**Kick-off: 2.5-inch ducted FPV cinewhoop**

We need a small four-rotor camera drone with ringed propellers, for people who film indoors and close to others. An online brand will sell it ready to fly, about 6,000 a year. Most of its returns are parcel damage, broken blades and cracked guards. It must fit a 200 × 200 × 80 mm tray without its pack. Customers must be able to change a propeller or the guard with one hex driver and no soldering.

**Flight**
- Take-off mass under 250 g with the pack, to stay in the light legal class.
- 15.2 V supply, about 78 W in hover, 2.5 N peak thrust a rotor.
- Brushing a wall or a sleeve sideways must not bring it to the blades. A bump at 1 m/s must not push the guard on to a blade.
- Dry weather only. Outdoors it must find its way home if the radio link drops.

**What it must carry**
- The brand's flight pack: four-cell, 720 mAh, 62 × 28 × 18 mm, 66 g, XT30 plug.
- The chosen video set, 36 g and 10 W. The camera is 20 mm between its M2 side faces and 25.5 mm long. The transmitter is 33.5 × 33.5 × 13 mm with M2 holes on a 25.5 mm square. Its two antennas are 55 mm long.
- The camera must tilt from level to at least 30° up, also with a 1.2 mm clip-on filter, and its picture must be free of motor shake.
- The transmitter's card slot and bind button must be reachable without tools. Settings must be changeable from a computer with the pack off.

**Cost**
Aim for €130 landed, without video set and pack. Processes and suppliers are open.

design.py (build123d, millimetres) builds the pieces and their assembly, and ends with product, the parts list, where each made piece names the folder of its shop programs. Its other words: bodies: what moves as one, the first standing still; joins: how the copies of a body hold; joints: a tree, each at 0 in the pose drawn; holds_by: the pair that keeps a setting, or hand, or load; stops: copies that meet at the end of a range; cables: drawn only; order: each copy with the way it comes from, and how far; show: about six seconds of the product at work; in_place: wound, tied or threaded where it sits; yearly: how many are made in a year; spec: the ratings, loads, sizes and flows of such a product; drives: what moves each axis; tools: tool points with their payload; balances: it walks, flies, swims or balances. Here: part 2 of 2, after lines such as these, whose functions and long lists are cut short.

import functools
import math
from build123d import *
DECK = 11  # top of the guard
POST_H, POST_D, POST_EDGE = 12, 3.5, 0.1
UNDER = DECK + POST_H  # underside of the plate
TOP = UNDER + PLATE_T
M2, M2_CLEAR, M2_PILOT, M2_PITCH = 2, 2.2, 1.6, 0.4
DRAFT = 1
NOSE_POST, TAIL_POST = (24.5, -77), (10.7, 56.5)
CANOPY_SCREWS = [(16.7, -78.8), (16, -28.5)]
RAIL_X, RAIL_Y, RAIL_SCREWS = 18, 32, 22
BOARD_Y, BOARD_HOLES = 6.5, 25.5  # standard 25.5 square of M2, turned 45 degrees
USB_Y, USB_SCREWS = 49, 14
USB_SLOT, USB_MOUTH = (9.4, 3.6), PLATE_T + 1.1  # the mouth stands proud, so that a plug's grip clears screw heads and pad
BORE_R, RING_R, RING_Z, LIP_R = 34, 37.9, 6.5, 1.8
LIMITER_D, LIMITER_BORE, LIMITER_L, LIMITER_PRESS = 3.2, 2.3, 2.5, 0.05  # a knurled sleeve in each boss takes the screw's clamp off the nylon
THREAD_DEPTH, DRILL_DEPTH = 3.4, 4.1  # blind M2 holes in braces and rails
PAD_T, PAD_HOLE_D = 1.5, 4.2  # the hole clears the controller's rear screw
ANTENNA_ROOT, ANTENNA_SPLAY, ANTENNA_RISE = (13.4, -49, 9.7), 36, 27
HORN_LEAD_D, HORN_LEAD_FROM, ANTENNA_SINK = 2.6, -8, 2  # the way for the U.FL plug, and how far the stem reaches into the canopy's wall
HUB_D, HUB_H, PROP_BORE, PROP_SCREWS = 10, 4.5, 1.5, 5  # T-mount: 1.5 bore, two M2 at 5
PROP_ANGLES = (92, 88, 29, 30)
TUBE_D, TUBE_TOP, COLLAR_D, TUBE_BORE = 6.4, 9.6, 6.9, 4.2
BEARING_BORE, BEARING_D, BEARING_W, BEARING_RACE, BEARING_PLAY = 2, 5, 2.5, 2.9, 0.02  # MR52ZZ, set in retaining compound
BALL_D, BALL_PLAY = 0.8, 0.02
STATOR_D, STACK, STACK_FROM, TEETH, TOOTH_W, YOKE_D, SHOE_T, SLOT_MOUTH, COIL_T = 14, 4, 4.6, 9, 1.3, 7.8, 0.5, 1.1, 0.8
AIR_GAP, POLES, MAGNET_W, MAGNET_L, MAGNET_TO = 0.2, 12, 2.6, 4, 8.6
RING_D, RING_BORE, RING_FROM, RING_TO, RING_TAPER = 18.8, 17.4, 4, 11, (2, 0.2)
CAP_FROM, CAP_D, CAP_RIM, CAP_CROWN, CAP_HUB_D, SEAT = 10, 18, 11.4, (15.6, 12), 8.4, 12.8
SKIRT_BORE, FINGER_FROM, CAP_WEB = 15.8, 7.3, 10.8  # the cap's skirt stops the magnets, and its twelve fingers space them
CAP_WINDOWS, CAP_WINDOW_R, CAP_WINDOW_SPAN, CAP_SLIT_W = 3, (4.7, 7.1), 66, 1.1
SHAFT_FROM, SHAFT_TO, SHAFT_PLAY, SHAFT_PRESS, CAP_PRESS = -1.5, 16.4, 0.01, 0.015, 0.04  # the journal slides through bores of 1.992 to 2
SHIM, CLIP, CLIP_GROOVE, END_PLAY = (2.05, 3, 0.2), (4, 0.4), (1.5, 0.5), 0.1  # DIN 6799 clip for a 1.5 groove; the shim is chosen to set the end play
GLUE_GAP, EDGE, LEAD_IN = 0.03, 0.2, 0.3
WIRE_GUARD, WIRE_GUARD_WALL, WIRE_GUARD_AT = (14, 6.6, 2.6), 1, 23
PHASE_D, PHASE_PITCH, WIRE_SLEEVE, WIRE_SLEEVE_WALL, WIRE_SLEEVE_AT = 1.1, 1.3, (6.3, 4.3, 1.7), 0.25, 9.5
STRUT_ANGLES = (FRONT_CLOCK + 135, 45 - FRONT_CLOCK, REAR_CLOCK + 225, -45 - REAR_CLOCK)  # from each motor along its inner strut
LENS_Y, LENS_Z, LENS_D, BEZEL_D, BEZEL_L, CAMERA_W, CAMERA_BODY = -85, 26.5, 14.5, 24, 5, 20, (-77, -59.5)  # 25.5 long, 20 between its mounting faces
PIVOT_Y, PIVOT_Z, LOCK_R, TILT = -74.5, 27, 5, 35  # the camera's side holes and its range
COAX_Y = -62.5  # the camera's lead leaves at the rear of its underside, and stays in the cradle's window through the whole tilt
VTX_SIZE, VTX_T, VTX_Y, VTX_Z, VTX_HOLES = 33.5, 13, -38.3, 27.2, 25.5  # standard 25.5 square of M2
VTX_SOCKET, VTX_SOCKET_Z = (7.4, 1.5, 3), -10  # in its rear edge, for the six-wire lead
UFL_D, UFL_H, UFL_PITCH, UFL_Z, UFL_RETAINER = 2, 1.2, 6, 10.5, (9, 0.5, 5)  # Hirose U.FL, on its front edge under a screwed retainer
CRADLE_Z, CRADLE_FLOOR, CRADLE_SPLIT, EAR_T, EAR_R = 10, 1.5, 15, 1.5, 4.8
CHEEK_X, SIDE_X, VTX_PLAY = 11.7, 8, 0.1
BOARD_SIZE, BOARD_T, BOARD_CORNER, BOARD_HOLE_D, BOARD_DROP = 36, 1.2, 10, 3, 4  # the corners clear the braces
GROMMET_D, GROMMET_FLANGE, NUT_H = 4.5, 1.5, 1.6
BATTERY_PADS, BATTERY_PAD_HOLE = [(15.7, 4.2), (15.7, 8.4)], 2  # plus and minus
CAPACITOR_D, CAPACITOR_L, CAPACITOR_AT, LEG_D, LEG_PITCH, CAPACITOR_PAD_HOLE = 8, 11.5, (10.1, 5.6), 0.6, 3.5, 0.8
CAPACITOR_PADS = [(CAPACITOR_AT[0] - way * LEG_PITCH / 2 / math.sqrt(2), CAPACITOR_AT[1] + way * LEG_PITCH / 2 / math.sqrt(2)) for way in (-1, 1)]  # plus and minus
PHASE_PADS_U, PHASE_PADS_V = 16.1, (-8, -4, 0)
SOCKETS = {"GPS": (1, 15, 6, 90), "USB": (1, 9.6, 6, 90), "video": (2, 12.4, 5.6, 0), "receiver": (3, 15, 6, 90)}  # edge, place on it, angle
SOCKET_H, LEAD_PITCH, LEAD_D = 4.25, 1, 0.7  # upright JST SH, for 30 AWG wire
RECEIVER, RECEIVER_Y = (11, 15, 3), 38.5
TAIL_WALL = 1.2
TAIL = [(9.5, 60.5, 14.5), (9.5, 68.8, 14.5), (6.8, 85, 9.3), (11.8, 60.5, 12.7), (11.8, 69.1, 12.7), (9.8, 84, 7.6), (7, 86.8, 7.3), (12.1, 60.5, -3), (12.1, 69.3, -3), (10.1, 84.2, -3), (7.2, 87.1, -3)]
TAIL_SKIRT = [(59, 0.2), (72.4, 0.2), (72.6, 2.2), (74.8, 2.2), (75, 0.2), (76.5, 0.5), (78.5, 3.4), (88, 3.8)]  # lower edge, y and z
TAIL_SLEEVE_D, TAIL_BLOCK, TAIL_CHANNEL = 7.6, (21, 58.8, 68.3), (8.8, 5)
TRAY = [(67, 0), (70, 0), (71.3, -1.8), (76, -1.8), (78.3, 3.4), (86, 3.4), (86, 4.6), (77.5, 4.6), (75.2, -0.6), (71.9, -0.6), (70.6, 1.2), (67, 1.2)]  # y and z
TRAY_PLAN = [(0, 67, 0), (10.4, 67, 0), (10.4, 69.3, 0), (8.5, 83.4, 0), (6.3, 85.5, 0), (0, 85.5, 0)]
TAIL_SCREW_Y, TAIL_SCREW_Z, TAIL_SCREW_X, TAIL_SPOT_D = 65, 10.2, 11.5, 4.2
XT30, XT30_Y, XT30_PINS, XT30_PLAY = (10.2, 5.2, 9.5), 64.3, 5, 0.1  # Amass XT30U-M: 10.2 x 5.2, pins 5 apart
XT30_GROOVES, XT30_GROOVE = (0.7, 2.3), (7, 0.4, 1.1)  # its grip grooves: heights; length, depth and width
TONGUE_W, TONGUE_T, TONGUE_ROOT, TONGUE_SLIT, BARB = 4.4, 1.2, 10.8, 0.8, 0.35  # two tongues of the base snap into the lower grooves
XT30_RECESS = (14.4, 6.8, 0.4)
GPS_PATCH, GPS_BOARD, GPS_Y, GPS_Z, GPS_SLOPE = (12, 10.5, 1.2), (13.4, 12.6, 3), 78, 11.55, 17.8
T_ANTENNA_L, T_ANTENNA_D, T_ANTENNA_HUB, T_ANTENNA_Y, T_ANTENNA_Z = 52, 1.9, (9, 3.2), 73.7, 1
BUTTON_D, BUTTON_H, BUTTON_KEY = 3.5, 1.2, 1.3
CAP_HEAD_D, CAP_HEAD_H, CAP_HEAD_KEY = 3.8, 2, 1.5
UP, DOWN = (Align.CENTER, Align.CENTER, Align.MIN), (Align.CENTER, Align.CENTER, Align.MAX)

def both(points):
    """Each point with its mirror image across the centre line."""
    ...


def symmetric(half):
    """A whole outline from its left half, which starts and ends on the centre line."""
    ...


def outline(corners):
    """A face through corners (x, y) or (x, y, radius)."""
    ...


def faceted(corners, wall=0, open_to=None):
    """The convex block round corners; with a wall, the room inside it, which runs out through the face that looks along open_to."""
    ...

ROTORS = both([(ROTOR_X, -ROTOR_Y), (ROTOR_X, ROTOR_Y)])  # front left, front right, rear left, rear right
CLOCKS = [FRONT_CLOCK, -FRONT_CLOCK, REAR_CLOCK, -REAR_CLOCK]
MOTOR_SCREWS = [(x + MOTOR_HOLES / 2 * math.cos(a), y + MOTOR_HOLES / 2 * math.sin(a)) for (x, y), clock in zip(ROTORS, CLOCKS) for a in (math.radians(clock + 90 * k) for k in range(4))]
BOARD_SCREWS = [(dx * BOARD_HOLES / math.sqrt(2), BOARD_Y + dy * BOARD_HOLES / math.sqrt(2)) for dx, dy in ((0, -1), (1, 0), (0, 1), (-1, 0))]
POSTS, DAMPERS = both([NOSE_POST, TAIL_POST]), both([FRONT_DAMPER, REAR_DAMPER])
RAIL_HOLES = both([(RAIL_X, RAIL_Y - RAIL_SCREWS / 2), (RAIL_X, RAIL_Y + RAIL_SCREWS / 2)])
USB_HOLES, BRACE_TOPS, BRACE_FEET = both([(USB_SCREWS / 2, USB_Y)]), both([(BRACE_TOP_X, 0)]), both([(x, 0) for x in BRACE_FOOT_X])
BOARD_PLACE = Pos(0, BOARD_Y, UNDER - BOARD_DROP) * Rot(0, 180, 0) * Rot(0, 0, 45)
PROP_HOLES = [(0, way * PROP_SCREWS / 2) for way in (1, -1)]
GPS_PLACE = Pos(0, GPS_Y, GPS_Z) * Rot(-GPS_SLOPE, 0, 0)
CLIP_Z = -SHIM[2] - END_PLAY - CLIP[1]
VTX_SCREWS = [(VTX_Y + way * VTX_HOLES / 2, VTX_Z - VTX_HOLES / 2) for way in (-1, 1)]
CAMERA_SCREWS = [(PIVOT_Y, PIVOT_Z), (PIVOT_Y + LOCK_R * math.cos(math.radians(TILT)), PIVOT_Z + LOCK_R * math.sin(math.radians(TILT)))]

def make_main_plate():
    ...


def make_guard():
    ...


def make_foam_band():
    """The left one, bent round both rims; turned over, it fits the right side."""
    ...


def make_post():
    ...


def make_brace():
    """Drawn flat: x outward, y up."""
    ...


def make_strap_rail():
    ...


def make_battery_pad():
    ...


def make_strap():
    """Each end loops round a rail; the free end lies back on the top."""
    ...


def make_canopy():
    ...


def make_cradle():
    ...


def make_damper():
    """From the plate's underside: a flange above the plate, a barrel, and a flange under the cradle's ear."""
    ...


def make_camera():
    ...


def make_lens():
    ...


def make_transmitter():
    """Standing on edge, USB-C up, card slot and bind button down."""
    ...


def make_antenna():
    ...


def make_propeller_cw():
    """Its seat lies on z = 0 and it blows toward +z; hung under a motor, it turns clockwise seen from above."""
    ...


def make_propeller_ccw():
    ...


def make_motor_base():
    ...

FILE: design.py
def ring(outer, inner, height):
    with BuildPart() as part:
        Cylinder(outer / 2, height, align=UP)
        Hole(inner / 2)
    return part.part


def make_bearing():
    """The outer ring with its shields, and the inner ring with the balls."""
    with BuildPart() as outer:
        add(ring(BEARING_D, BEARING_RACE + 0.3, BEARING_W))
        with Locations((0, 0, BEARING_W / 2)):
            Torus((BEARING_D + BEARING_BORE) / 4, BALL_D / 2 + BALL_PLAY, mode=Mode.SUBTRACT)
    with BuildPart() as inner:
        add(ring(BEARING_RACE, BEARING_BORE, BEARING_W))
        with Locations((0, 0, BEARING_W / 2)):
            Torus((BEARING_D + BEARING_BORE) / 4, BALL_D / 2)
    return outer.part, inner.part


def make_stator_core():
    with BuildPart() as core:
        with BuildSketch():
            Circle(STATOR_D / 2)
            Circle(STATOR_D / 2 - SHOE_T, mode=Mode.SUBTRACT)
            with PolarLocations(STATOR_D / 2, TEETH, 180 / TEETH):
                Rectangle(2, SLOT_MOUTH, mode=Mode.SUBTRACT)
            with PolarLocations((STATOR_D - SHOE_T + YOKE_D) / 4 - 0.2, TEETH):
                Rectangle((STATOR_D - YOKE_D) / 2, TOOTH_W)
            Circle(YOKE_D / 2)
            Circle(TUBE_D / 2, mode=Mode.SUBTRACT)
        extrude(amount=STACK)
    return core.part


def make_stator_coil():
    """The winding round one tooth."""
    with BuildPart() as coil:
        with BuildSketch(Plane.YZ.offset(YOKE_D / 2 + 0.25)):
            RectangleRounded(TOOTH_W + 2 * COIL_T, STACK + 2 * COIL_T + 0.3, 1.2)
            Rectangle(TOOTH_W, STACK, mode=Mode.SUBTRACT)
        extrude(amount=(STATOR_D - YOKE_D) / 2 - SHOE_T - 0.45)
        fillet([face.outer_wire().edges() for face in coil.faces().filter_by(Axis.X)][0] + coil.faces().sort_by(Axis.X)[-1].outer_wire().edges(), 0.5)
    return coil.part


def make_rotor_ring():
    outer, bore = RING_D / 2, RING_BORE / 2
    with BuildPart() as flux_ring:
        with BuildSketch(Plane.XZ):
            add(outline([(bore, RING_FROM + LEAD_IN), (bore + EDGE, RING_FROM), (outer - EDGE, RING_FROM), (outer, RING_FROM + EDGE), (outer, RING_TO - RING_TAPER[0]), (outer - RING_TAPER[1], RING_TO),
                         (bore, RING_TO)]))
        revolve(axis=Axis.Z)
    return flux_ring.part


def make_magnet():
    with BuildPart() as magnet:
        with BuildSketch():
            Circle(RING_BORE / 2 - GLUE_GAP)
            Circle(STATOR_D / 2 + AIR_GAP, mode=Mode.SUBTRACT)
            Rectangle(RING_D, MAGNET_W, align=(Align.MIN, Align.CENTER), mode=Mode.INTERSECT)
        extrude(amount=MAGNET_L)
    return magnet.part


def cap_vents():
    inner, outer = CAP_WINDOW_R
    with BuildSketch() as vents:
        for k in range(CAP_WINDOWS):
            middle = 360 * k / CAP_WINDOWS + 30
            SlotArc(Edge.make_circle((inner + outer) / 2, Plane.XY, middle - CAP_WINDOW_SPAN / 2, middle + CAP_WINDOW_SPAN / 2), outer - inner)
        with PolarLocations((inner + outer) / 2, CAP_WINDOWS, 90):
            SlotOverall(outer - inner, CAP_SLIT_W)
    return vents.sketch


def make_bell_cap():
    bore, hub, skirt, spigot = BEARING_BORE / 2, CAP_HUB_D / 2, SKIRT_BORE / 2, (RING_BORE + CAP_PRESS) / 2
    with BuildPart() as cap:
        with BuildSketch(Plane.XZ):
            add(outline([(bore, CAP_FROM + EDGE / 2), (bore + EDGE / 2, CAP_FROM), (hub, CAP_FROM), (hub, CAP_WEB), (skirt, CAP_WEB), (skirt, FINGER_FROM), (spigot - LEAD_IN, FINGER_FROM),
                         (spigot - LEAD_IN, MAGNET_TO), (spigot, MAGNET_TO + 2 * LEAD_IN), (spigot, RING_TO), (CAP_D / 2, RING_TO), (CAP_D / 2, CAP_RIM), (CAP_CROWN[0] / 2, CAP_CROWN[1]),
                         (hub, CAP_CROWN[1]), (hub, SEAT), (bore, SEAT)]))
        revolve(axis=Axis.Z)
        with PolarLocations(skirt, POLES):
            Box(3, MAGNET_W + GLUE_GAP, MAGNET_TO, align=UP, mode=Mode.SUBTRACT)
        extrude(cap_vents(), SEAT, dir=(0, 0, 1), mode=Mode.SUBTRACT)
        with Locations(PROP_HOLES):
            Cylinder(M2 / 2, SEAT, align=UP, mode=Mode.SUBTRACT)
    return cap.part


def make_motor_shaft():
    """Pressed into the cap from the motor's side, pilot first, up to its collar; the collar bears on the inner ring, so the end play lies in the shaft's own lengths."""
    journal, collar, seat, pilot, groove = (BEARING_BORE - SHAFT_PLAY) / 2, BEARING_RACE / 2, (BEARING_BORE + SHAFT_PRESS) / 2, PROP_BORE / 2, CLIP_GROOVE[0] / 2
    with BuildPart() as spindle:
        with BuildSketch(Plane.XZ):
            add(outline([(0, SHAFT_FROM), (journal - LEAD_IN, SHAFT_FROM), (journal, SHAFT_FROM + LEAD_IN), (journal, CLIP_Z), (groove, CLIP_Z), (groove, CLIP_Z + CLIP_GROOVE[1]),
                         (journal, CLIP_Z + CLIP_GROOVE[1]), (journal, TUBE_TOP), (collar, TUBE_TOP), (collar, CAP_FROM), (seat, CAP_FROM), (seat, SEAT - 2 * LEAD_IN), (pilot, SEAT - EDGE),
                         (pilot, SHAFT_TO - LEAD_IN), (pilot - LEAD_IN, SHAFT_TO), (0, SHAFT_TO)]))
        revolve(axis=Axis.Z)
    return spindle.part


def make_clip():
    with BuildPart() as clip:
        with BuildSketch():
            Circle(CLIP[0] / 2)
            Circle(CLIP_GROOVE[0] / 2, mode=Mode.SUBTRACT)
            Polygon((0, -0.6), (CLIP[0], -1.2), (CLIP[0], 1.2), (0, 0.6), align=None, mode=Mode.SUBTRACT)
        extrude(amount=CLIP[1])
    return clip.part


def make_wire_guard():
    length, width, height = WIRE_GUARD
    with BuildPart() as channel:
        Box(length, width, height, align=DOWN)
        fillet(channel.edges().filter_by(Axis.X).group_by(Axis.Z)[0], 1.2)
        Box(length, width - 2 * WIRE_GUARD_WALL, height - WIRE_GUARD_WALL, align=DOWN, mode=Mode.SUBTRACT)
        fillet(channel.edges().filter_by(Axis.X).filter_by_position(Axis.Z, WIRE_GUARD_WALL - height - 0.01, WIRE_GUARD_WALL - height + 0.01), 0.4)
    return channel.part


def make_wire_sleeve():
    length, width, height = WIRE_SLEEVE
    with BuildPart() as sleeve:
        with BuildSketch(Plane.YZ):
            SlotOverall(width, height)
            SlotOverall(width - 2 * WIRE_SLEEVE_WALL, height - 2 * WIRE_SLEEVE_WALL, mode=Mode.SUBTRACT)
        extrude(amount=length)
    return sleeve.part


def make_controller():
    with BuildPart() as board:
        with BuildSketch():
            RectangleRounded(BOARD_SIZE, BOARD_SIZE, BOARD_CORNER)
        extrude(amount=BOARD_T)
        with GridLocations(BOARD_HOLES, BOARD_HOLES, 2, 2):
            Hole(BOARD_HOLE_D / 2)
        for pads, d in ((BATTERY_PADS, BATTERY_PAD_HOLE), (CAPACITOR_PADS, CAPACITOR_PAD_HOLE)):
            with Locations(pads):
                Hole(d / 2)
    return board.part


def make_grommet():
    with BuildPart() as grommet:
        Cylinder(GROMMET_D / 2, BOARD_DROP + BOARD_T + GROMMET_FLANGE, align=DOWN)
        with Locations((0, 0, -BOARD_DROP - BOARD_T)):
            add(ring(GROMMET_D + 1, BOARD_HOLE_D, BOARD_T), mode=Mode.SUBTRACT)
        Hole(M2 / 2)
    return grommet.part


def make_capacitor():
    """Seated on the board and bonded to it, its legs straight through their pads."""
    with BuildPart() as capacitor:
        with Locations((*CAPACITOR_AT, BOARD_T)):
            Cylinder(CAPACITOR_D / 2, CAPACITOR_L, align=UP)
        fillet(capacitor.edges().filter_by(GeomType.CIRCLE), 0.6)
        with Locations([(u, v, BOARD_T) for u, v in CAPACITOR_PADS]):
            Cylinder(LEG_D / 2, BOARD_T + 0.6, align=DOWN)
    return capacitor.part


def make_receiver():
    with BuildPart() as receiver:
        Box(*RECEIVER, align=DOWN)
        fillet(receiver.edges().filter_by(Axis.Y), 0.8)
    return receiver.part


def make_usb_socket():
    """USB-C receptacle, mouth up, on a bar with two tapped ears."""
    with BuildPart() as socket:
        with BuildSketch():
            SlotOverall(USB_SCREWS + 4.5, 4.5)
            with GridLocations(USB_SCREWS, 0, 2, 1):
                Circle(M2 / 2, mode=Mode.SUBTRACT)
        extrude(amount=-3)
        with BuildSketch(Plane.XY.offset(USB_MOUTH)):
            SlotOverall(8.9, 3.2)
        extrude(amount=-USB_MOUTH - 5)
        with BuildSketch(Plane.XY.offset(USB_MOUTH)):
            SlotOverall(8.3, 2.6)
            Rectangle(6.7, 0.7, mode=Mode.SUBTRACT)
        extrude(amount=-6.2, mode=Mode.SUBTRACT)
    return socket.part


def make_tail_base():
    width, front, back = TAIL_BLOCK
    with BuildPart() as tray:
        with BuildSketch(Plane.YZ):
            add(outline(TRAY))
        extrude(amount=width, both=True)
        with BuildSketch():
            add(outline(symmetric(TRAY_PLAN)))
        extrude(amount=POST_H, both=True, mode=Mode.INTERSECT)
    with BuildPart() as base:
        with BuildSketch():
            with Locations((0, (front + back) / 2)):
                Rectangle(width + 0.2, back - front)
        extrude(amount=POST_H, taper=0.6)
        with BuildSketch():
            with Locations(both([TAIL_POST])):
                RegularPolygon(TAIL_SLEEVE_D / 2, 8, major_radius=False, rotation=22.5)
        extrude(amount=POST_H, taper=0.6)
        add(tray.part)
        with Locations(both([TAIL_POST])):
            Cone(POST_D / 2 + 0.25, POST_D / 2 + 0.12, POST_H, align=UP, mode=Mode.SUBTRACT)
        add(list(tail_base_rooms()), mode=Mode.SUBTRACT)
        with BuildSketch(Plane.YZ):
            catch, wall, tip = TAIL_CHANNEL[1] + XT30_GROOVES[0], XT30[1] / 2 + 2 * XT30_PLAY, XT30[1] / 2 - BARB
            for way in (1, -1):
                add(outline([(XT30_Y + way * y, catch + z) for y, z in ((wall, 0), (tip, 0), (tip, 0.2), (wall, XT30_GROOVE[2] + 0.3))]))
        extrude(amount=TONGUE_W / 2 - 0.2, both=True)
        with Locations(Plane.YZ * Pos(TAIL_SCREW_Y, TAIL_SCREW_Z)):
            Cylinder(M2_PILOT / 2, 2 * width, mode=Mode.SUBTRACT)
    return base.part


def tail_base_rooms():
    """The plug's pocket from above; from below the wire channel, two cores, and the room round the tongues."""
    width, front, back = TAIL_BLOCK
    with BuildPart() as pocket:
        with BuildSketch(Plane.XY.offset(TAIL_CHANNEL[1])):
            with Locations((0, XT30_Y)):
                Rectangle(XT30[0] + 2 * XT30_PLAY, XT30[1] + 2 * XT30_PLAY)
        extrude(amount=POST_H, taper=-0.6)
    with BuildPart() as below:
        with BuildSketch():
            with Locations((0, (front + back) / 2)):
                Rectangle(TAIL_CHANNEL[0], back - front + 1)
        extrude(amount=TAIL_CHANNEL[1], taper=DRAFT)
        with BuildSketch():
            with Locations(both([(width / 2 - 2.4, XT30_Y - 0.3)])):
                RectangleRounded(2.2, 5.6, 0.6)
        extrude(amount=TAIL_SCREW_Z - 2, taper=DRAFT)
        with BuildSketch(Plane.XY.offset(TAIL_CHANNEL[1])):
            with Locations(both([((TONGUE_W + TONGUE_SLIT) / 2, (front + back) / 2)])):
                Rectangle(TONGUE_SLIT, back - front + 1)
            with Locations((0, XT30_Y - XT30[1] / 2 - XT30_PLAY - TONGUE_T)):
                Rectangle(TAIL_CHANNEL[0] - 0.4, 3, align=(Align.CENTER, Align.MAX))
        extrude(amount=TONGUE_ROOT - TAIL_CHANNEL[1], taper=0.6)
    return pocket.part, below.part


def plug_recess():
    with BuildPart() as recess:
        with BuildSketch(Plane.XY.offset(TAIL[0][2] - XT30_RECESS[2])):
            with Locations((0, XT30_Y)):
                RectangleRounded(*XT30_RECESS[:2], 1)
        extrude(amount=1, taper=-10)
    return recess.part


def make_tail_cover():
    with BuildPart() as cover:
        add(faceted(both(TAIL)))
        add(faceted(both(TAIL), TAIL_WALL, (0, -1, 0)), mode=Mode.SUBTRACT)
        with BuildSketch(Plane.YZ):
            add(outline(TAIL_SKIRT + [(88, -5), (59, -5)]))
        extrude(amount=20, both=True, mode=Mode.SUBTRACT)
        with BuildSketch(Plane.XY.offset(6)):
            with Locations((0, XT30_Y)):
                RectangleRounded(XT30[0] + 0.3, XT30[1] + 0.3, 0.8)
            with Locations((0, GPS_Y - 0.2)):
                RectangleRounded(GPS_PATCH[0] + 0.4, GPS_PATCH[1] + 0.3, 0.5)
                RectangleRounded(GPS_PATCH[0] + 2.2, 5, 0.8)
        extrude(amount=10, mode=Mode.SUBTRACT)
        with Locations(Plane.YZ * Pos(TAIL_SCREW_Y, TAIL_SCREW_Z)):
            Cylinder(M2_CLEAR / 2, 30, mode=Mode.SUBTRACT)
        with Locations([Plane((x, y, TAIL_SCREW_Z), z_dir=(x, 0, 0)) for x, y in both([(TAIL_SCREW_X, TAIL_SCREW_Y)])]):
            Cylinder(TAIL_SPOT_D / 2, 1, align=UP, mode=Mode.SUBTRACT)
        add(plug_recess(), mode=Mode.SUBTRACT)
    return cover.part


def make_xt30_housing():
    width, depth, height = XT30
    with BuildPart() as housing:
        with BuildSketch():
            RectangleRounded(width, depth, 0.8)
        extrude(amount=height)
        with Locations([(0, way * (depth - XT30_GROOVE[1]) / 2, z) for z in XT30_GROOVES for way in (1, -1)]):
            Box(*XT30_GROOVE, align=UP, mode=Mode.SUBTRACT)
        with BuildSketch(Plane.XY.offset(height)):
            add(outline([(4.5, -2, 1.7), (4.5, 2, 1.7), (-4.5, 2, 0.4), (-4.5, -2, 0.4)]))
        extrude(amount=-6, mode=Mode.SUBTRACT)
        with GridLocations(XT30_PINS, 0, 2, 1):
            Hole(1)
    return housing.part


def make_xt30_pin():
    with BuildPart() as pin:
        Cylinder(1, XT30[2] - 0.8, align=UP)
        fillet(pin.edges().group_by(Axis.Z)[-1], 0.7)
        Cylinder(1.3, 3, align=DOWN)
    return pin.part


def make_gps_board():
    with BuildPart() as board:
        with BuildSketch(Plane.XY.offset(-GPS_PATCH[2])):
            RectangleRounded(*GPS_BOARD[:2], 1.5)
        extrude(amount=-GPS_BOARD[2])
        with BuildSketch(Plane.XY.offset(-GPS_PATCH[2])):
            RectangleRounded(*GPS_PATCH[:2], 0.6)
            RectangleRounded(GPS_PATCH[0] - 2, GPS_PATCH[1] - 2, 0.4, mode=Mode.SUBTRACT)
        extrude(amount=GPS_PATCH[2])
    return board.part


def make_gps_patch():
    with BuildPart() as patch:
        with BuildSketch():
            RectangleRounded(GPS_PATCH[0] - 2, GPS_PATCH[1] - 2, 0.4)
        extrude(amount=-GPS_PATCH[2])
    return patch.part


def make_t_antenna():
    with BuildPart() as antenna:
        Cylinder(T_ANTENNA_D / 2, T_ANTENNA_L, rotation=(0, 90, 0))
        fillet(antenna.edges().filter_by(GeomType.CIRCLE), 0.6)
        Box(T_ANTENNA_HUB[0], T_ANTENNA_HUB[1] - 0.4, T_ANTENNA_HUB[1])
    return antenna.part


def make_button_screw(length=5):
    with BuildPart() as screw:
        with BuildSketch(Plane.XZ):
            with BuildLine():
                Polyline((0.9, BUTTON_H), (0, BUTTON_H), (0, -length), (M2 / 2 - EDGE, -length), (M2 / 2, EDGE - length), (M2 / 2, 0), (BUTTON_D / 2, 0), (BUTTON_D / 2, 0.25))
                RadiusArc((BUTTON_D / 2, 0.25), (0.9, BUTTON_H), -1.9)
            make_face()
        revolve(axis=Axis.Z)
        with BuildSketch(Plane.XY.offset(BUTTON_H)):
            RegularPolygon(BUTTON_KEY / 2, 6, major_radius=False)
        extrude(amount=-0.9, mode=Mode.SUBTRACT)
    return screw.part


def make_cap_screw(length=5):
    with BuildPart() as screw:
        Cylinder(CAP_HEAD_D / 2, CAP_HEAD_H, align=UP)
        Cylinder(M2 / 2, length, align=DOWN)
        chamfer(screw.edges().group_by(Axis.Z)[0] + screw.edges().group_by(Axis.Z)[-1], EDGE)
        with BuildSketch(Plane.XY.offset(CAP_HEAD_H)):
            RegularPolygon(CAP_HEAD_KEY / 2, 6, major_radius=False)
        extrude(amount=-1.1, mode=Mode.SUBTRACT)
    return screw.part


def make_nut():
    with BuildPart() as nut:
        with BuildSketch():
            RegularPolygon(2, 6, major_radius=False)
            Circle(M2 / 2, mode=Mode.SUBTRACT)
        extrude(amount=NUT_H)
    return nut.part


FLIP = Rot(180, 0, 0)
MOTORS = [Pos(x, y, UNDER) * Rot(0, 0, clock) * FLIP for (x, y), clock in zip(ROTORS, CLOCKS)]
BELLS = [Pos(x, y, UNDER) * Rot(0, 0, angle) * FLIP for (x, y), angle in zip(ROTORS, PROP_ANGLES)]
ANTENNAS = [Pos(side * ANTENNA_ROOT[0], ANTENNA_ROOT[1], TOP + ANTENNA_ROOT[2]) * Rot(0, 0, -side * ANTENNA_SPLAY) * Rot(ANTENNA_RISE - 90, 0, 0) * Pos(0, 0, -ANTENNA_SINK) for side in (1, -1)]
STRUTS = [Pos(x, y, UNDER) * Rot(0, 0, angle) for (x, y), angle in zip(ROTORS, STRUT_ANGLES)]
BEARING_Z = (0, TUBE_TOP - BEARING_W)

if __name__ == "__main__":
    post, brace, rail, damper, antenna, grommet, nut, wire_guard, pin = make_post(), make_brace(), make_strap_rail(), make_damper(), make_antenna(), make_grommet(), make_nut(), make_wire_guard(), make_xt30_pin()
    base, core, coil, flux_ring, magnet, cap, shaft, clip = make_motor_base(), make_stator_core(), make_stator_coil(), make_rotor_ring(), make_magnet(), make_bell_cap(), make_motor_shaft(), make_clip()
    (outer_ring, inner_ring), shim = make_bearing(), ring(SHIM[1], SHIM[0], SHIM[2])
    limiter, wire_sleeve, foam_band = ring(LIMITER_D, LIMITER_BORE, LIMITER_L), make_wire_sleeve(), make_foam_band()
    clockwise, counter = make_propeller_cw(), make_propeller_ccw()
    button = {length: make_button_screw(length) for length in (4, 5, 6, 7, 12)}
    socket_cap = {length: make_cap_screw(length) for length in (5, 6, 7)}
    sideways = lambda x, y, z: [Pos(side * x, y, z) * Rot(0, side * 90, 0) for side in (1, -1)]
    assembly = Compound(children=[
        Pos(0, 0, UNDER) * make_main_plate(),  # Main plate-1
        make_guard(),  # Guard-1
        *[Pos(0, 0, (RING_Z + DECK) / 2) * Rot(0, angle, 0) * foam_band for angle in (0, 180)],  # Foam band
        Pos(0, 0, TOP) * make_canopy(),  # Canopy-1
        *[Pos(x, y, DECK) * post for x, y in POSTS],  # Post
        *[Pos(0, 0, DECK) * Rot(0, 0, angle) * Rot(90, 0, 0) * brace for angle in (0, 180)],  # Side brace
        *[Pos(side * RAIL_X, RAIL_Y, TOP) * rail for side in (1, -1)],  # Strap rail
        Pos(0, 0, TOP) * make_battery_pad(),  # Battery pad-1
        Pos(0, RAIL_Y, TOP) * make_strap(),  # Battery strap-1
        *[motor * base for motor in MOTORS],  # Motor base
        *[motor * Pos(0, 0, STACK_FROM) * core for motor in MOTORS],  # Stator core
        *[motor * Rot(0, 0, 360 * k / TEETH) * Pos(0, 0, STACK_FROM + STACK / 2) * coil for motor in MOTORS for k in range(TEETH)],  # Stator coil
        *[motor * Pos(0, 0, z) * outer_ring for motor in MOTORS for z in BEARING_Z],  # Bearing outer ring
        *[bell * Pos(0, 0, z) * inner_ring for bell in BELLS for z in BEARING_Z],  # Bearing inner ring
        *[bell * shaft for bell in BELLS],  # Motor shaft
        *[bell * cap for bell in BELLS],  # Bell cap
        *[bell * flux_ring for bell in BELLS],  # Rotor ring
        *[bell * Rot(0, 0, 360 * k / POLES) * Pos(0, 0, MAGNET_TO - MAGNET_L) * magnet for bell in BELLS for k in range(POLES)],  # Magnet
        *[bell * Pos(0, 0, -SHIM[2]) * shim for bell in BELLS],  # Shaft shim
        *[bell * Pos(0, 0, CLIP_Z) * clip for bell in BELLS],  # Shaft clip
        *[BELLS[k] * Pos(0, 0, SEAT) * clockwise for k in (0, 3)],  # Propeller CW
        *[BELLS[k] * Pos(0, 0, SEAT) * counter for k in (1, 2)],  # Propeller CCW
        *[bell * Pos(x, y, SEAT + HUB_H) * socket_cap[7] for bell in BELLS for x, y in PROP_HOLES],  # Propeller screw
        *[Pos(x, y, TOP) * button[5] for x, y in MOTOR_SCREWS],  # Motor screw
        *[strut * Pos(WIRE_GUARD_AT, 0, 0) * wire_guard for strut in STRUTS],  # Wire guard
        *[strut * Pos(WIRE_SLEEVE_AT, 0, -WIRE_SLEEVE[2] / 2) * wire_sleeve for strut in STRUTS],  # Wire sleeve
        make_cradle(),  # Cradle-1
        *[Pos(x, y, UNDER) * damper for x, y in DAMPERS],  # Damper
        make_camera(),  # Camera-1
        Pos(0, LENS_Y, LENS_Z) * make_lens(),  # Camera lens-1
        *[place * button[4] for y, z in CAMERA_SCREWS for place in sideways(CHEEK_X - (z - CRADLE_SPLIT) * 0.01, y, z)],  # Camera screw
        Pos(0, VTX_Y, VTX_Z) * make_transmitter(),  # Video transmitter-1
        *[place * button[5] for y, z in VTX_SCREWS for place in sideways(SIDE_X, y, z)],  # Transmitter screw
        *[place * antenna for place in ANTENNAS],  # Video antenna
        *[Pos(x, y, UNDER) * FLIP * button[7] for x, y in both(CANOPY_SCREWS)],  # Canopy screw
        BOARD_PLACE * make_controller(),  # Flight controller-1
        *[Pos(x, y, UNDER) * grommet for x, y in BOARD_SCREWS],  # Board grommet
        *[Pos(x, y, TOP) * button[12] for x, y in BOARD_SCREWS],  # Board screw
        *[Pos(x, y, UNDER - BOARD_DROP - BOARD_T - GROMMET_FLANGE - NUT_H) * nut for x, y in BOARD_SCREWS],  # Board nut
        BOARD_PLACE * make_capacitor(),  # Capacitor-1
        Pos(0, RECEIVER_Y, UNDER) * make_receiver(),  # Receiver-1
        Pos(0, USB_Y, UNDER) * make_usb_socket(),  # USB socket-1
        *[Pos(x, y, TOP) * button[5] for x, y in USB_HOLES],  # Socket screw
        Pos(0, 0, DECK) * make_tail_base(),  # Tail base-1
        Pos(0, 0, DECK) * make_tail_cover(),  # Tail cover-1
        *[place * button[6] for place in sideways(TAIL_SCREW_X, TAIL_SCREW_Y, DECK + TAIL_SCREW_Z)],  # Tail screw
        Pos(0, XT30_Y, DECK + TAIL_CHANNEL[1]) * make_xt30_housing(),  # Battery plug-1
        *[Pos(side * XT30_PINS / 2, XT30_Y, DECK + TAIL_CHANNEL[1]) * pin for side in (1, -1)],  # Battery plug pin
        Pos(0, 0, DECK) * GPS_PLACE * make_gps_board(),  # GPS module-1
        Pos(0, 0, DECK) * GPS_PLACE * make_gps_patch(),  # GPS patch-1
        Pos(0, T_ANTENNA_Y, DECK + T_ANTENNA_Z) * make_t_antenna(),  # Receiver antenna-1
        *[Pos(x, y, TOP) * button[6] for x, y in POSTS],  # Post screw
        *[Pos(x, y, TOP) * button[5] for x, y in BRACE_TOPS],  # Brace screw
        *[Pos(x, y, UNDER) * FLIP * button[5] for x, y in RAIL_HOLES],  # Rail screw
        *[Pos(x, y, DECK - LIMITER_L) * limiter for x, y in POSTS + BRACE_FEET],  # Compression limiter
        *[Pos(x, y, DECK - LIMITER_L) * FLIP * socket_cap[6] for x, y in POSTS],  # Guard screw
        *[Pos(x, y, DECK - LIMITER_L) * FLIP * socket_cap[5] for x, y in BRACE_FEET],  # Waist screw
    ])


ROTOR_NAMES = ("front left rotor", "front right rotor", "rear left rotor", "rear right rotor")
PROPELLERS = ("Propeller CW-1", "Propeller CCW-1", "Propeller CCW-2", "Propeller CW-2")
ABOVE, BELOW = [0, 0, 1], [0, 0, -1]


def copies(name, count, batch=0):
    """The names of one batch of a piece's copies."""
    return [f"{name}-{batch * count + k + 1}" for k in range(count)]


def thread(male, start, end, pitch=M2_PITCH):
    return {"male": male, "d": M2, "pitch": pitch, "from": list(start), "to": list(end)}


def button_screw(length, forming=False):
    kind = f"thread-forming button head screw M2 x {length}" if forming else f"button head socket screw M2 x {length} with thread lock patch"
    return {"bought": kind, "material": "titanium Ti-6Al-4V", "finish": "#8d8a85 anodised", "grams": round((0.07 + 0.02 * length) * 4.43 / 7.85, 3), "threads": [thread(True, (0, 0, 0), (0, 0, -length), -M2_PITCH if forming else M2_PITCH)]}


def cap_screw(length):
    return bought(f"socket head screw M2 x {length} with thread lock patch", "steel 12.9", "nickel", round(0.15 + 0.02 * length, 2), threads=[thread(True, (0, 0, 0), (0, 0, -length))])


def made(folder, material, finish, **more):
    return {"folder": folder, "material": material, "finish": finish, **more}


def bought(name, material, finish, grams, **more):
    return {"bought": name, "material": material, "finish": finish, "grams": grams, **more}


def put(names, way, travel=20):
    return {"put": [names] if isinstance(names, str) else names, "from": list(way), "travel": travel}


def from_both_sides(names, travel=10):
    return [put(names[0::2], (1, 0, 0), travel), put(names[1::2], (-1, 0, 0), travel)]


def motor_steps(k):
    """Once its glue has set, each bell is balanced to G6.3 (0.006 g mm at 48,000 rpm) with putty inside the skirt."""
    n, open_side = k + 1, Vector(-1, 0, 0).rotate(Axis.Z, PROP_ANGLES[k])
    rings = list(zip(copies("Bearing outer ring", 2, k), copies("Bearing inner ring", 2, k)))
    return [{"group": f"bell {n}", "steps": [{"put": [f"Bell cap-{n}"]}, put(f"Motor shaft-{n}", ABOVE), put(f"Rotor ring-{n}", ABOVE), put(copies("Magnet", POLES, k), ABOVE)]},
            {"group": f"motor {n}", "steps": [{"put": [f"Motor base-{n}"]}, put(list(rings[0]), ABOVE, 10), put(list(rings[1]), BELOW, 10), put([f"Stator core-{n}", *copies("Stator coil", TEETH, k)], BELOW),
                                              put(f"@bell {n}", BELOW), put(f"Shaft shim-{n}", ABOVE, 5), put(f"Shaft clip-{n}", open_side, 8)]}]


def motor_joins(k):
    n = k + 1
    return [[f"Stator core-{n}", f"Motor base-{n}", "glue"], [f"Motor shaft-{n}", f"Bell cap-{n}", "press"], [f"Rotor ring-{n}", f"Bell cap-{n}", "press"], [f"Shaft clip-{n}", f"Motor shaft-{n}", "snap"],
            *[[name, f"Motor base-{n}", "glue"] for name in copies("Bearing outer ring", 2, k)],
            *[[name, f"Rotor ring-{n}", "glue"] for name in copies("Magnet", POLES, k)]]


def on_board(edge, u, v, height):
    """A place at one of the board's edges: 0 rear right, 1 rear left, 2 front left, 3 front right."""
    return tuple((BOARD_PLACE * Rot(0, 0, 90 * edge) * Pos(u, v, height)).position)


def headings(points):
    """The way at each point; the shorter of the two stretches that meet there has the greater say."""
    steps = [Vector(b) - Vector(a) for a, b in zip(points, points[1:])]
    return [(a / a.length**2 + b / b.length**2).normalized() for a, b in zip(steps[:1] + steps, steps + steps[-1:])]


def cable(d, finish, points, *last_bodies):
    bodies = ["frame"] * (len(points) - len(last_bodies)) + list(last_bodies)
    return {"d": d, "finish": finish, "through": [[body, [round(v, 2) for v in p], [round(v, 3) for v in way]] for body, p, way in zip(bodies, points, headings(points))]}

def phase_wire(k, phase):
    """From a coil, along the strut through sleeve and guard, and down past the board's edge to its pad on the open side."""
    edge, side, end, level = (2, 3, 1, 0)[k], (1, -1)[k % 2], WIRE_GUARD_AT + WIRE_GUARD[0] / 2, -WIRE_SLEEVE[2] / 2
    along = lambda t, z: tuple((STRUTS[k] * Pos(t, side * PHASE_PITCH * (1 - phase), z)).position)
    run = [along(5.4, -STACK_FROM + 1.2), along(7.4, -1.6), along(WIRE_SLEEVE_AT, level), along(WIRE_SLEEVE_AT + 2, level), along(end - 2, level), along(end, level)]
    pad, lying = PHASE_PADS_V[2 - phase if side > 0 else phase], BOARD_T + PHASE_D / 2
    if k < 2:  # side by side round the rear damper: the first wire's place, and the step to the next
        bends = ([(16.1, -15.6, 19.2, 1.2, 0), (16.5, -13.2, 17.2, 1.4, 0.1)], [(16.1, -16, 20.8, 1.2, 0), (16.5, -12.7, 18.8, 1.5, -0.1), (12.7, -9.3, 16.1, 0.3, 1.6)])[k]
        run += [(side * (x + dx * phase), y + dy * phase, z) for x, y, z, dx, dy in bends]
    else:  # along the board's edge, each in its lane
        (u, v, z, du, dv), (lane, short, high, step) = (((21.3, 12.8, -3.1, 0.9, -0.9), (18, 4.3, 2.5, 0.8)), ((20.9, 13.8, -1.4, 0.4, -1.4), (18.2, 2.8, 2.1, 0.2)))[k - 2]
        run += [on_board(edge, u + du * phase, side * (v + dv * phase), z), on_board(edge, lane + step * phase, pad + side * short, high)]
    return cable(PHASE_D, "black silicone", run + [on_board(edge, PHASE_PADS_U, pad, lying)])


def plug_lead(socket, points, colours=("red", "black", "yellow", "white")):
    """Wires side by side from one of the board's sockets, pin 1 first: supply, ground and two signals."""
    edge, u, v, angle = SOCKETS[socket]
    points = [on_board(edge, u, v, BOARD_T + SOCKET_H + rise) for rise in (0, 1.2)] + points
    row = Vector(1, 0).rotate(Axis.Z, angle)
    across = [Vector(on_board(edge, row.X, row.Y, 0)) - Vector(on_board(edge, 0, 0, 0))] * 2
    for way in headings(points)[2:]:
        level = Vector(-way.Y, way.X).normalized()
        across.append(level * math.copysign(1, level.dot(across[-1])))
    return [cable(LEAD_D, f"{colour} silicone", [tuple(Vector(p) + step * LEAD_PITCH * (k - (len(colours) - 1) / 2)) for p, step in zip(points, across)]) for k, colour in enumerate(colours)]


def antenna_lead(side, place):
    """60 long: it is plugged while the canopy is held 30 above its seat, and then lies in a slack loop beside the transmitter."""
    loop = [(9, -54.8, 31.3), (7.5, -52.7, 24.3), (8.8, -44.3, 24.3), (8.4, -36.2, 29.1), (7, -41.6, 35.6), (8, -53.9, 37.6), (6.2, -55.3, VTX_Z + UFL_Z)]
    socket = (side * (UFL_PITCH + UFL_D) / 2, VTX_Y - (VTX_SIZE + UFL_H) / 2, VTX_Z + UFL_Z)
    return cable(0.9, "black rubber", [tuple((place * Pos(0, 0, -depth)).position) for depth in (0, 3)] + [(side * x, y, z) for x, y, z in loop] + [socket])


VIDEO_SET = "HD video air unit, 7.4 to 26.4 V, 10 W"
STATOR = "wound stator 1404, 9 slots, 4500 KV, 17.4 V 15 A"
BEARING = "ball bearing MR52ZZ 2 x 5 x 2.5"
GPS = "GPS module M10, 5 V 30 mA"
XT30_NAME = "XT30U-M plug, 15 A, 30 A peak"
TEAL, CHANNEL_Z = "#35cdb0 plastic", DECK + TAIL_CHANNEL[1]

product = {
    "name": "2.5-inch ducted FPV cinewhoop",
    "yearly": 6000,
    "pieces": {
        "Main plate": made("main_plate", "aluminium 7075-T6", "black anodised"),
        "Guard": made("guard", "PA6", TEAL),
        "Canopy": made("canopy", "PA6", TEAL),
        "Cradle": made("cradle", "PA6", "black plastic"),
        "Tail base": made("tail_base", "PA6", "black plastic"),
        "Tail cover": made("tail_cover", "PA6", "#47484c plastic"),
        "Wire guard": made("wire_guard", "PC", "clear"),
        "Propeller CW": made("propeller_cw", "PA6", "#b4b6ba plastic"),
        "Propeller CCW": made("propeller_ccw", "PA6", "#b4b6ba plastic"),
        "Battery pad": made("battery_pad", "rubber EPDM", "black rubber"),  # self-adhesive sheet
        "Post": made("post", "aluminium 7075-T6", "black anodised", threads=[thread(False, (0, 0, 0), (0, 0, POST_H))]),
        "Side brace": made("side_brace", "aluminium 6061-T6", "black anodised"),
        "Strap rail": made("strap_rail", "aluminium 6061-T6", "black anodised"),
        "Motor base": made("motor_base", "aluminium 7075-T6", "#4a4844 anodised"),
        "Bell cap": made("bell_cap", "aluminium 7075-T6", "#2bb59b anodised"),
        "Rotor ring": made("rotor_ring", "free-cutting steel 11SMnPb30", "#77736a nickel"),
        "Motor shaft": made("motor_shaft", "stainless steel 420", "stainless steel"),
        "Flight controller": made("flight_controller", "FR4", "black plastic"),
        "Stator core": bought(STATOR, "electrical steel", "#3f5a48 paint", 1.9),
        "Stator coil": bought(STATOR, "copper", "copper", 0.13),
        "Magnet": bought("arc magnet N52H, R8.7 x R7.2, 2.6 x 4", "neodymium", "nickel", 0.115),
        "Bearing outer ring": bought(BEARING, "bearing steel", "steel", 0.14),
        "Bearing inner ring": bought(BEARING, "bearing steel", "steel", 0.06),
        "Shaft shim": {"bought": "brass shim washer 2 x 3 x 0.2", "material": "brass", "finish": "brass"},
        "Shaft clip": {"bought": "DIN6799 1.5"},
        "Damper": bought("silicone vibration damper 8.5 x 15", "silicone", "black rubber", 0.55),
        "Board grommet": bought("silicone board grommet M2 x 7", "silicone", "black rubber", 0.09),
        "Battery strap": bought("hook-and-loop battery strap 15 x 130", "fabric", "black fabric", 1.6),
        "Foam band": bought("PE foam strip 6 x 11.5 x 240, 30 kg/m3, with adhesive tape 4 wide", "plastic foam", "black rubber", 0.6),
        "Camera": bought("HD camera 1/1.3 inch of the air unit", "aluminium and plastic", "#3a3a3d plastic", 15.4,
                         threads=[thread(False, (side * CAMERA_W / 2, y, z), (side * (CAMERA_W / 2 - THREAD_DEPTH), y, z)) for y, z in CAMERA_SCREWS for side in (1, -1)]),
        "Camera lens": bought("HD camera 1/1.3 inch of the air unit", "glass", "#15161c plastic", 0.6),
        "Video transmitter": bought(VIDEO_SET, "aluminium", "#3a3a3d paint", 16,
                                    threads=[thread(False, (side * VTX_T / 2, way * VTX_HOLES / 2, -VTX_HOLES / 2), (side * 1, way * VTX_HOLES / 2, -VTX_HOLES / 2)) for way in (1, -1) for side in (1, -1)]),
        "Video antenna": bought("5.8 GHz antenna with U.FL lead", "TPE", "black plastic", 2.1),  # only the stem's sleeve is soft, and the horn squeezes it; the cap is hard
        "Capacitor": bought("electrolytic capacitor 220 uF 35 V, low ESR, 8 x 11.5", "aluminium", "black plastic", 1),
        "Receiver": bought("2.4 GHz receiver in shrink sleeve, 5 V 50 mA", "plastic", "black plastic", 0.8),
        "Receiver antenna": bought("2.4 GHz T antenna with U.FL lead", "plastic", "black plastic", 0.6),
        "USB socket": bought("USB-C panel socket with 5.1k CC pull-downs and 4-wire lead", "stainless steel", "steel", 1,
                             threads=[thread(False, (side * USB_SCREWS / 2, 0, 0), (side * USB_SCREWS / 2, 0, -3)) for side in (1, -1)]),
        "Battery plug": bought(XT30_NAME, "nylon", "black plastic", 0.5),
        "Battery plug pin": bought(XT30_NAME, "brass", "gold", 0.3),
        "GPS module": bought(GPS, "ceramic and FR4", "#d9773a plastic", 2.6),
        "GPS patch": bought(GPS, "ceramic", "#55565a plastic", 0.5),
        "Compression limiter": bought("knurled compression limiter M2, 3.2 x 2.3 x 2.5", "aluminium", "aluminium", 0.03),
        "Wire sleeve": bought("heat-shrink sleeve 3.2 x 6.3", "plastic", "black plastic", 0.02),
        "Board nut": {"bought": "ISO4032 M2"},
        "Propeller screw": cap_screw(7),
        "Guard screw": cap_screw(6),
        "Waist screw": cap_screw(5),
        "Camera screw": button_screw(4),
        **{name: button_screw(5) for name in ("Motor screw", "Transmitter screw", "Socket screw", "Brace screw", "Rail screw")},
        "Post screw": button_screw(6),
        "Board screw": button_screw(12),
        "Canopy screw": button_screw(7, forming=True),
        "Tail screw": button_screw(6, forming=True),
    },
    "bodies": {  # the cradle floats on its dampers and the controller on its grommets; both count with the frame here
        "frame": ["Main plate-1"],
        **{name: [f"{piece}-{k + 1}" for piece in ("Bell cap", "Rotor ring", "Motor shaft", "Shaft shim", "Shaft clip")]
           + [PROPELLERS[k], *copies("Magnet", POLES, k), *copies("Bearing inner ring", 2, k), *copies("Propeller screw", 2, k)] for k, name in enumerate(ROTOR_NAMES)},
        "camera": ["Camera-1", "Camera lens-1", *copies("Camera screw", 4)],
    },
    "joins": [
        *[join for k in range(4) for join in motor_joins(k)],
        *[[name, "Main plate-1", "glue"] for name in ("Battery pad-1", "Receiver-1", *copies("Wire guard", 4))],  # adhesive tape, which peels off for service
        *[[name, other, "snap"] for name in copies("Damper", 4) for other in ("Main plate-1", "Cradle-1")],  # each flange is pulled through its hole
        *[[name, "Flight controller-1", "snap"] for name in copies("Board grommet", 4)],
        *[["Battery strap-1", name, "tie"] for name in copies("Strap rail", 2)],  # looped under both rails and closed by its own hooks
        *[[name, "Canopy-1", "press"] for name in copies("Video antenna", 2)],
        *[[name, "Guard-1", "press"] for name in copies("Compression limiter", 8)],
        *[[name, "Guard-1", "glue"] for name in copies("Foam band", 2)],
        ["Capacitor-1", "Flight controller-1", "solder"], ["Capacitor-1", "Flight controller-1", "glue"],  # a bead of silicone round the can's foot
        ["Battery plug-1", "Tail base-1", "snap"],
        ["GPS module-1", "Tail cover-1", "glue"],
        ["Receiver antenna-1", "Tail base-1", "glue"],
    ],
    "joints": [
        *[{"name": name, "type": "hinge", "on": "frame", "moves": name, "at": [x, y, UNDER - STACK_FROM], "axis": ABOVE} for name, (x, y) in zip(ROTOR_NAMES, ROTORS)],
        {"name": "camera tilt", "type": "hinge", "on": "frame", "moves": "camera", "at": [0, PIVOT_Y, PIVOT_Z], "axis": [-1, 0, 0], "range": [0, TILT], "holds_by": ["Camera screw-3", "Cradle-1"]},
    ],
    "stops": [{"joint": "camera tilt", "at": at, "between": ["Camera screw-3", "Cradle-1"]} for at in (0, TILT)],
    # 4500 KV gives 2.1 mN m an ampere: 5 A steady, 10 A peak, 48,000 rpm under load
    "drives": [{"joint": name, "by": [f"Stator core-{k + 1}", f"Rotor ring-{k + 1}"], "rated": 0.01, "peak": 0.02, "speed": 288000, "brake": False} for k, name in enumerate(ROTOR_NAMES)],
    "tools": [{"on": "Battery pad-1", "at": [0, 20, TOP + PAD_T + 9], "payload_kg": 0.066}],  # the 4S 720 mAh flight pack
    "balances": True,  # it flies, and rests on six feet
    # Rails
    #   VBAT 15.2 V (17.4 full), 5.5 A in hover: flight pack, XT30 plug, two 18 AWG leads, controller; 220 uF and an 18 V suppressor across it
    #     A shunt in the minus lead measures the pack's current. The processor counts the mAh, and throttles back to hold the plug's 15 A steady and 30 A in bursts,
    # which lifts three times the weight. A motor's current is not the pack's: at rated torque, 37,000 rpm, the four draw 12.7 A from it. No fuse
    #   12 V, 0.1 A: regulator for the four gate drivers; each gate has 10 ohms in series
    #   5 V, 1 A: step-down converter on the controller
    #   4.5 V, 0.5 A: from the converter or from USB, each through a Schottky diode, so that neither feeds the other; 3.3 V, 0.3 A: regulator behind it, for processors and gyro
    # Loads
    #   Four motors, 10 A peak each: one channel of the controller each, three 24 AWG phase wires under the inner strut; back-EMF sensing, no encoder or brake
    #   Video transmitter, VBAT 0.7 A and UART: the DJI air unit's own six-wire lead, pin for pin from the front left socket (supply, ground, its RX, its TX, signal ground, S.Bus left open);
    #     coaxial bundle to the camera, two U.FL leads to the antennas
    #   Receiver, 4.5 V rail and UART: four-wire lead from the front right socket; U.FL lead to the T antenna
    #   GPS module, 4.5 V rail and UART: four-wire lead from the outer rear left socket. USB-C socket: the same from the inner one
    # Stop: the radio's arming switch cuts all four channels, and loss of link flies it home; pulling the XT30 isolates
    "cables": [
        *[phase_wire(k, phase) for k in range(4) for phase in range(3)],
        *[cable(2.2, colour, [(side * XT30_PINS / 2, XT30_Y - 1, CHANNEL_Z - 1.6), (side * XT30_PINS / 2, 57, CHANNEL_Z - 1.6), (side * 1.6 - 3, 44.7, 12.6), (side * 1.6 - 6.5, 33.8, 8.4),
                              (side * 1.5 - 6.7, 24 + side * 1.5, 12), on_board(0, *pad, BOARD_T + 1), on_board(0, *pad, BOARD_T)])
          for side, pad, colour in zip((-1, 1), BATTERY_PADS, ("red silicone", "black silicone"))],
        *plug_lead("video", [(3.9, -8.6, 9.2), (0.8, -13, 9.2), (0, -16.4, 12.3), (0, -18, 16), (0, -20.5, VTX_Z + VTX_SOCKET_Z), (0, VTX_Y + VTX_SIZE / 2 - VTX_SOCKET[1], VTX_Z + VTX_SOCKET_Z)],
                   ("red", "black", "white", "grey", "brown", "yellow")),
        *plug_lead("receiver", [(-12.5, 2.5, 9.1), (-5, 7.5, 11.4), (2, 12, 12.2), (4.8, 20, 12.4), (4.5, 27.5, 14), (3, 32, 17.5), (2.8, 33, UNDER - RECEIVER[2])]),
        *plug_lead("GPS", [(13.4, 14.4, 8.3), (10.5, 19, 7), (7.5, 27, 7), (5, 38, 7.5), (3.3, 46, 9.8), (1.5, 51, DECK + 1), (0, 57, DECK + 1), (0, 66.5, DECK + 1.2), (0, 69.8, DECK + 3.6),
                           (0, 72.2, DECK + 8.8)]),
        *plug_lead("USB", [(9.8, 11.2, 8.8), (7, 19, 9.5), (8.6, 25, 9.5), (5, 36, 11.8), (3.2, 43, 14.6), (0.5, 47.8, 16.2), (0, USB_Y, UNDER - 5)]),
        cable(1, "black rubber", [(-3.5, RECEIVER_Y + 3, UNDER - RECEIVER[2]), (-4.5, 44.5, 17), (-6.5, 49, 14.8), (-5, 53.5, DECK + 1), (-3.3, 58, DECK + 0.8), (-3, 66, DECK + 0.8), (-3, 69.3, DECK + 2),
                                  (-3, T_ANTENNA_Y - 1.4, DECK + 2)]),
        cable(1.2, "black rubber", [(0, VTX_Y - VTX_SIZE / 2, 14.5), (0, -56, 13.3), (0, -56.7, 10.8), (0, -56.8, 9.5), (0, -58.1, 6.6), (0, -62.2, 5.7), (0, -64.4, 7.9), (0, -64.7, 9.5),
                                    (0, COAX_Y, 15.3), (0, COAX_Y, LENS_Z - CAMERA_W / 2)], "camera", "camera"),
        *[antenna_lead(side, place) for side, place in zip((1, -1), ANTENNAS)],
    ],
    # The antennas are plugged before the canopy comes down. All else is soldered and plugged from below, on the board's open side, before the guard goes on; wiring is no step here
    "order": [
        *[step for k in range(4) for step in motor_steps(k)],
        {"group": "controller", "steps": [{"put": ["Flight controller-1"]}, put(copies("Board grommet", 4), ABOVE, 10), put("Capacitor-1", BELOW)]},
        {"group": "video", "steps": [{"put": ["Cradle-1"]}, put("Video transmitter-1", ABOVE, 30), *from_both_sides(copies("Transmitter screw", 4)),
                                     put(["Camera-1", "Camera lens-1"], (0, -1, 0), 25), *from_both_sides(copies("Camera screw", 4))]},
        {"group": "canopy", "steps": [{"put": ["Canopy-1"]}, *[put(f"Video antenna-{k + 1}", Plane(place).z_dir, 25) for k, place in enumerate(ANTENNAS)]]},
        {"group": "tail lid", "steps": [{"put": ["Tail cover-1"]}, put(["GPS module-1", "GPS patch-1"], BELOW)]},
        {"group": "tail", "steps": [{"put": ["Tail base-1"]}, put(["Battery plug-1", *copies("Battery plug pin", 2)], ABOVE), put("Receiver antenna-1", ABOVE), put("@tail lid", ABOVE),
                                    *from_both_sides(copies("Tail screw", 2))]},
        {"group": "guard", "steps": [{"put": ["Guard-1"]}, put(copies("Compression limiter", 8), ABOVE, 10), put(copies("Foam band", 2), ABOVE)]},
        {"put": ["Main plate-1"]},
        put(copies("Strap rail", 2), ABOVE), put(copies("Rail screw", 4), BELOW),
        *[put(f"@motor {k + 1}", BELOW) for k in range(4)], put(copies("Motor screw", 16), ABOVE),
        put("@controller", BELOW), put(copies("Board screw", 4), ABOVE), put(copies("Board nut", 4), BELOW),
        put(copies("Wire sleeve", 4), BELOW), put(copies("Wire guard", 4), BELOW), put("Receiver-1", BELOW), put("USB socket-1", BELOW), put(copies("Socket screw", 2), ABOVE),
        put(copies("Damper", 4), BELOW), put("@video", BELOW, 40),
        put("@canopy", ABOVE, 30), put(copies("Canopy screw", 4), BELOW),
        put(copies("Post", 4), BELOW), put(copies("Post screw", 4), ABOVE), put("@tail", BELOW),
        put(copies("Side brace", 2), BELOW), put(copies("Brace screw", 2), ABOVE),
        put("Battery pad-1", ABOVE), {"put": ["Battery strap-1"], "in_place": "threaded"},
        put("@guard", BELOW, 30), put(copies("Guard screw", 4), BELOW), put(copies("Waist screw", 4), BELOW),
        put(list(PROPELLERS), BELOW), put(copies("Propeller screw", 8), BELOW),
    ],
    "show": [
        {"move": {"camera tilt": 25}, "seconds": 1},
        {"move": {name: way * 540 for name, way in zip(ROTOR_NAMES, (-1, 1, 1, -1))}, "seconds": 1.5},
        {"move": {name: way * 3240 for name, way in zip(ROTOR_NAMES, (-1, 1, 1, -1))}, "seconds": 3, "steady": True},
        {"move": {"camera tilt": 0}, "seconds": 0.8},
    ],
    "spec": {"grams": 179, "size": [180, 175, 65], "volts": 15.2, "watts": 78, "loads": [{"on": f"Bell cap-{k + 1}", "newtons": 2.5, "way": ABOVE} for k in range(4)]},
}
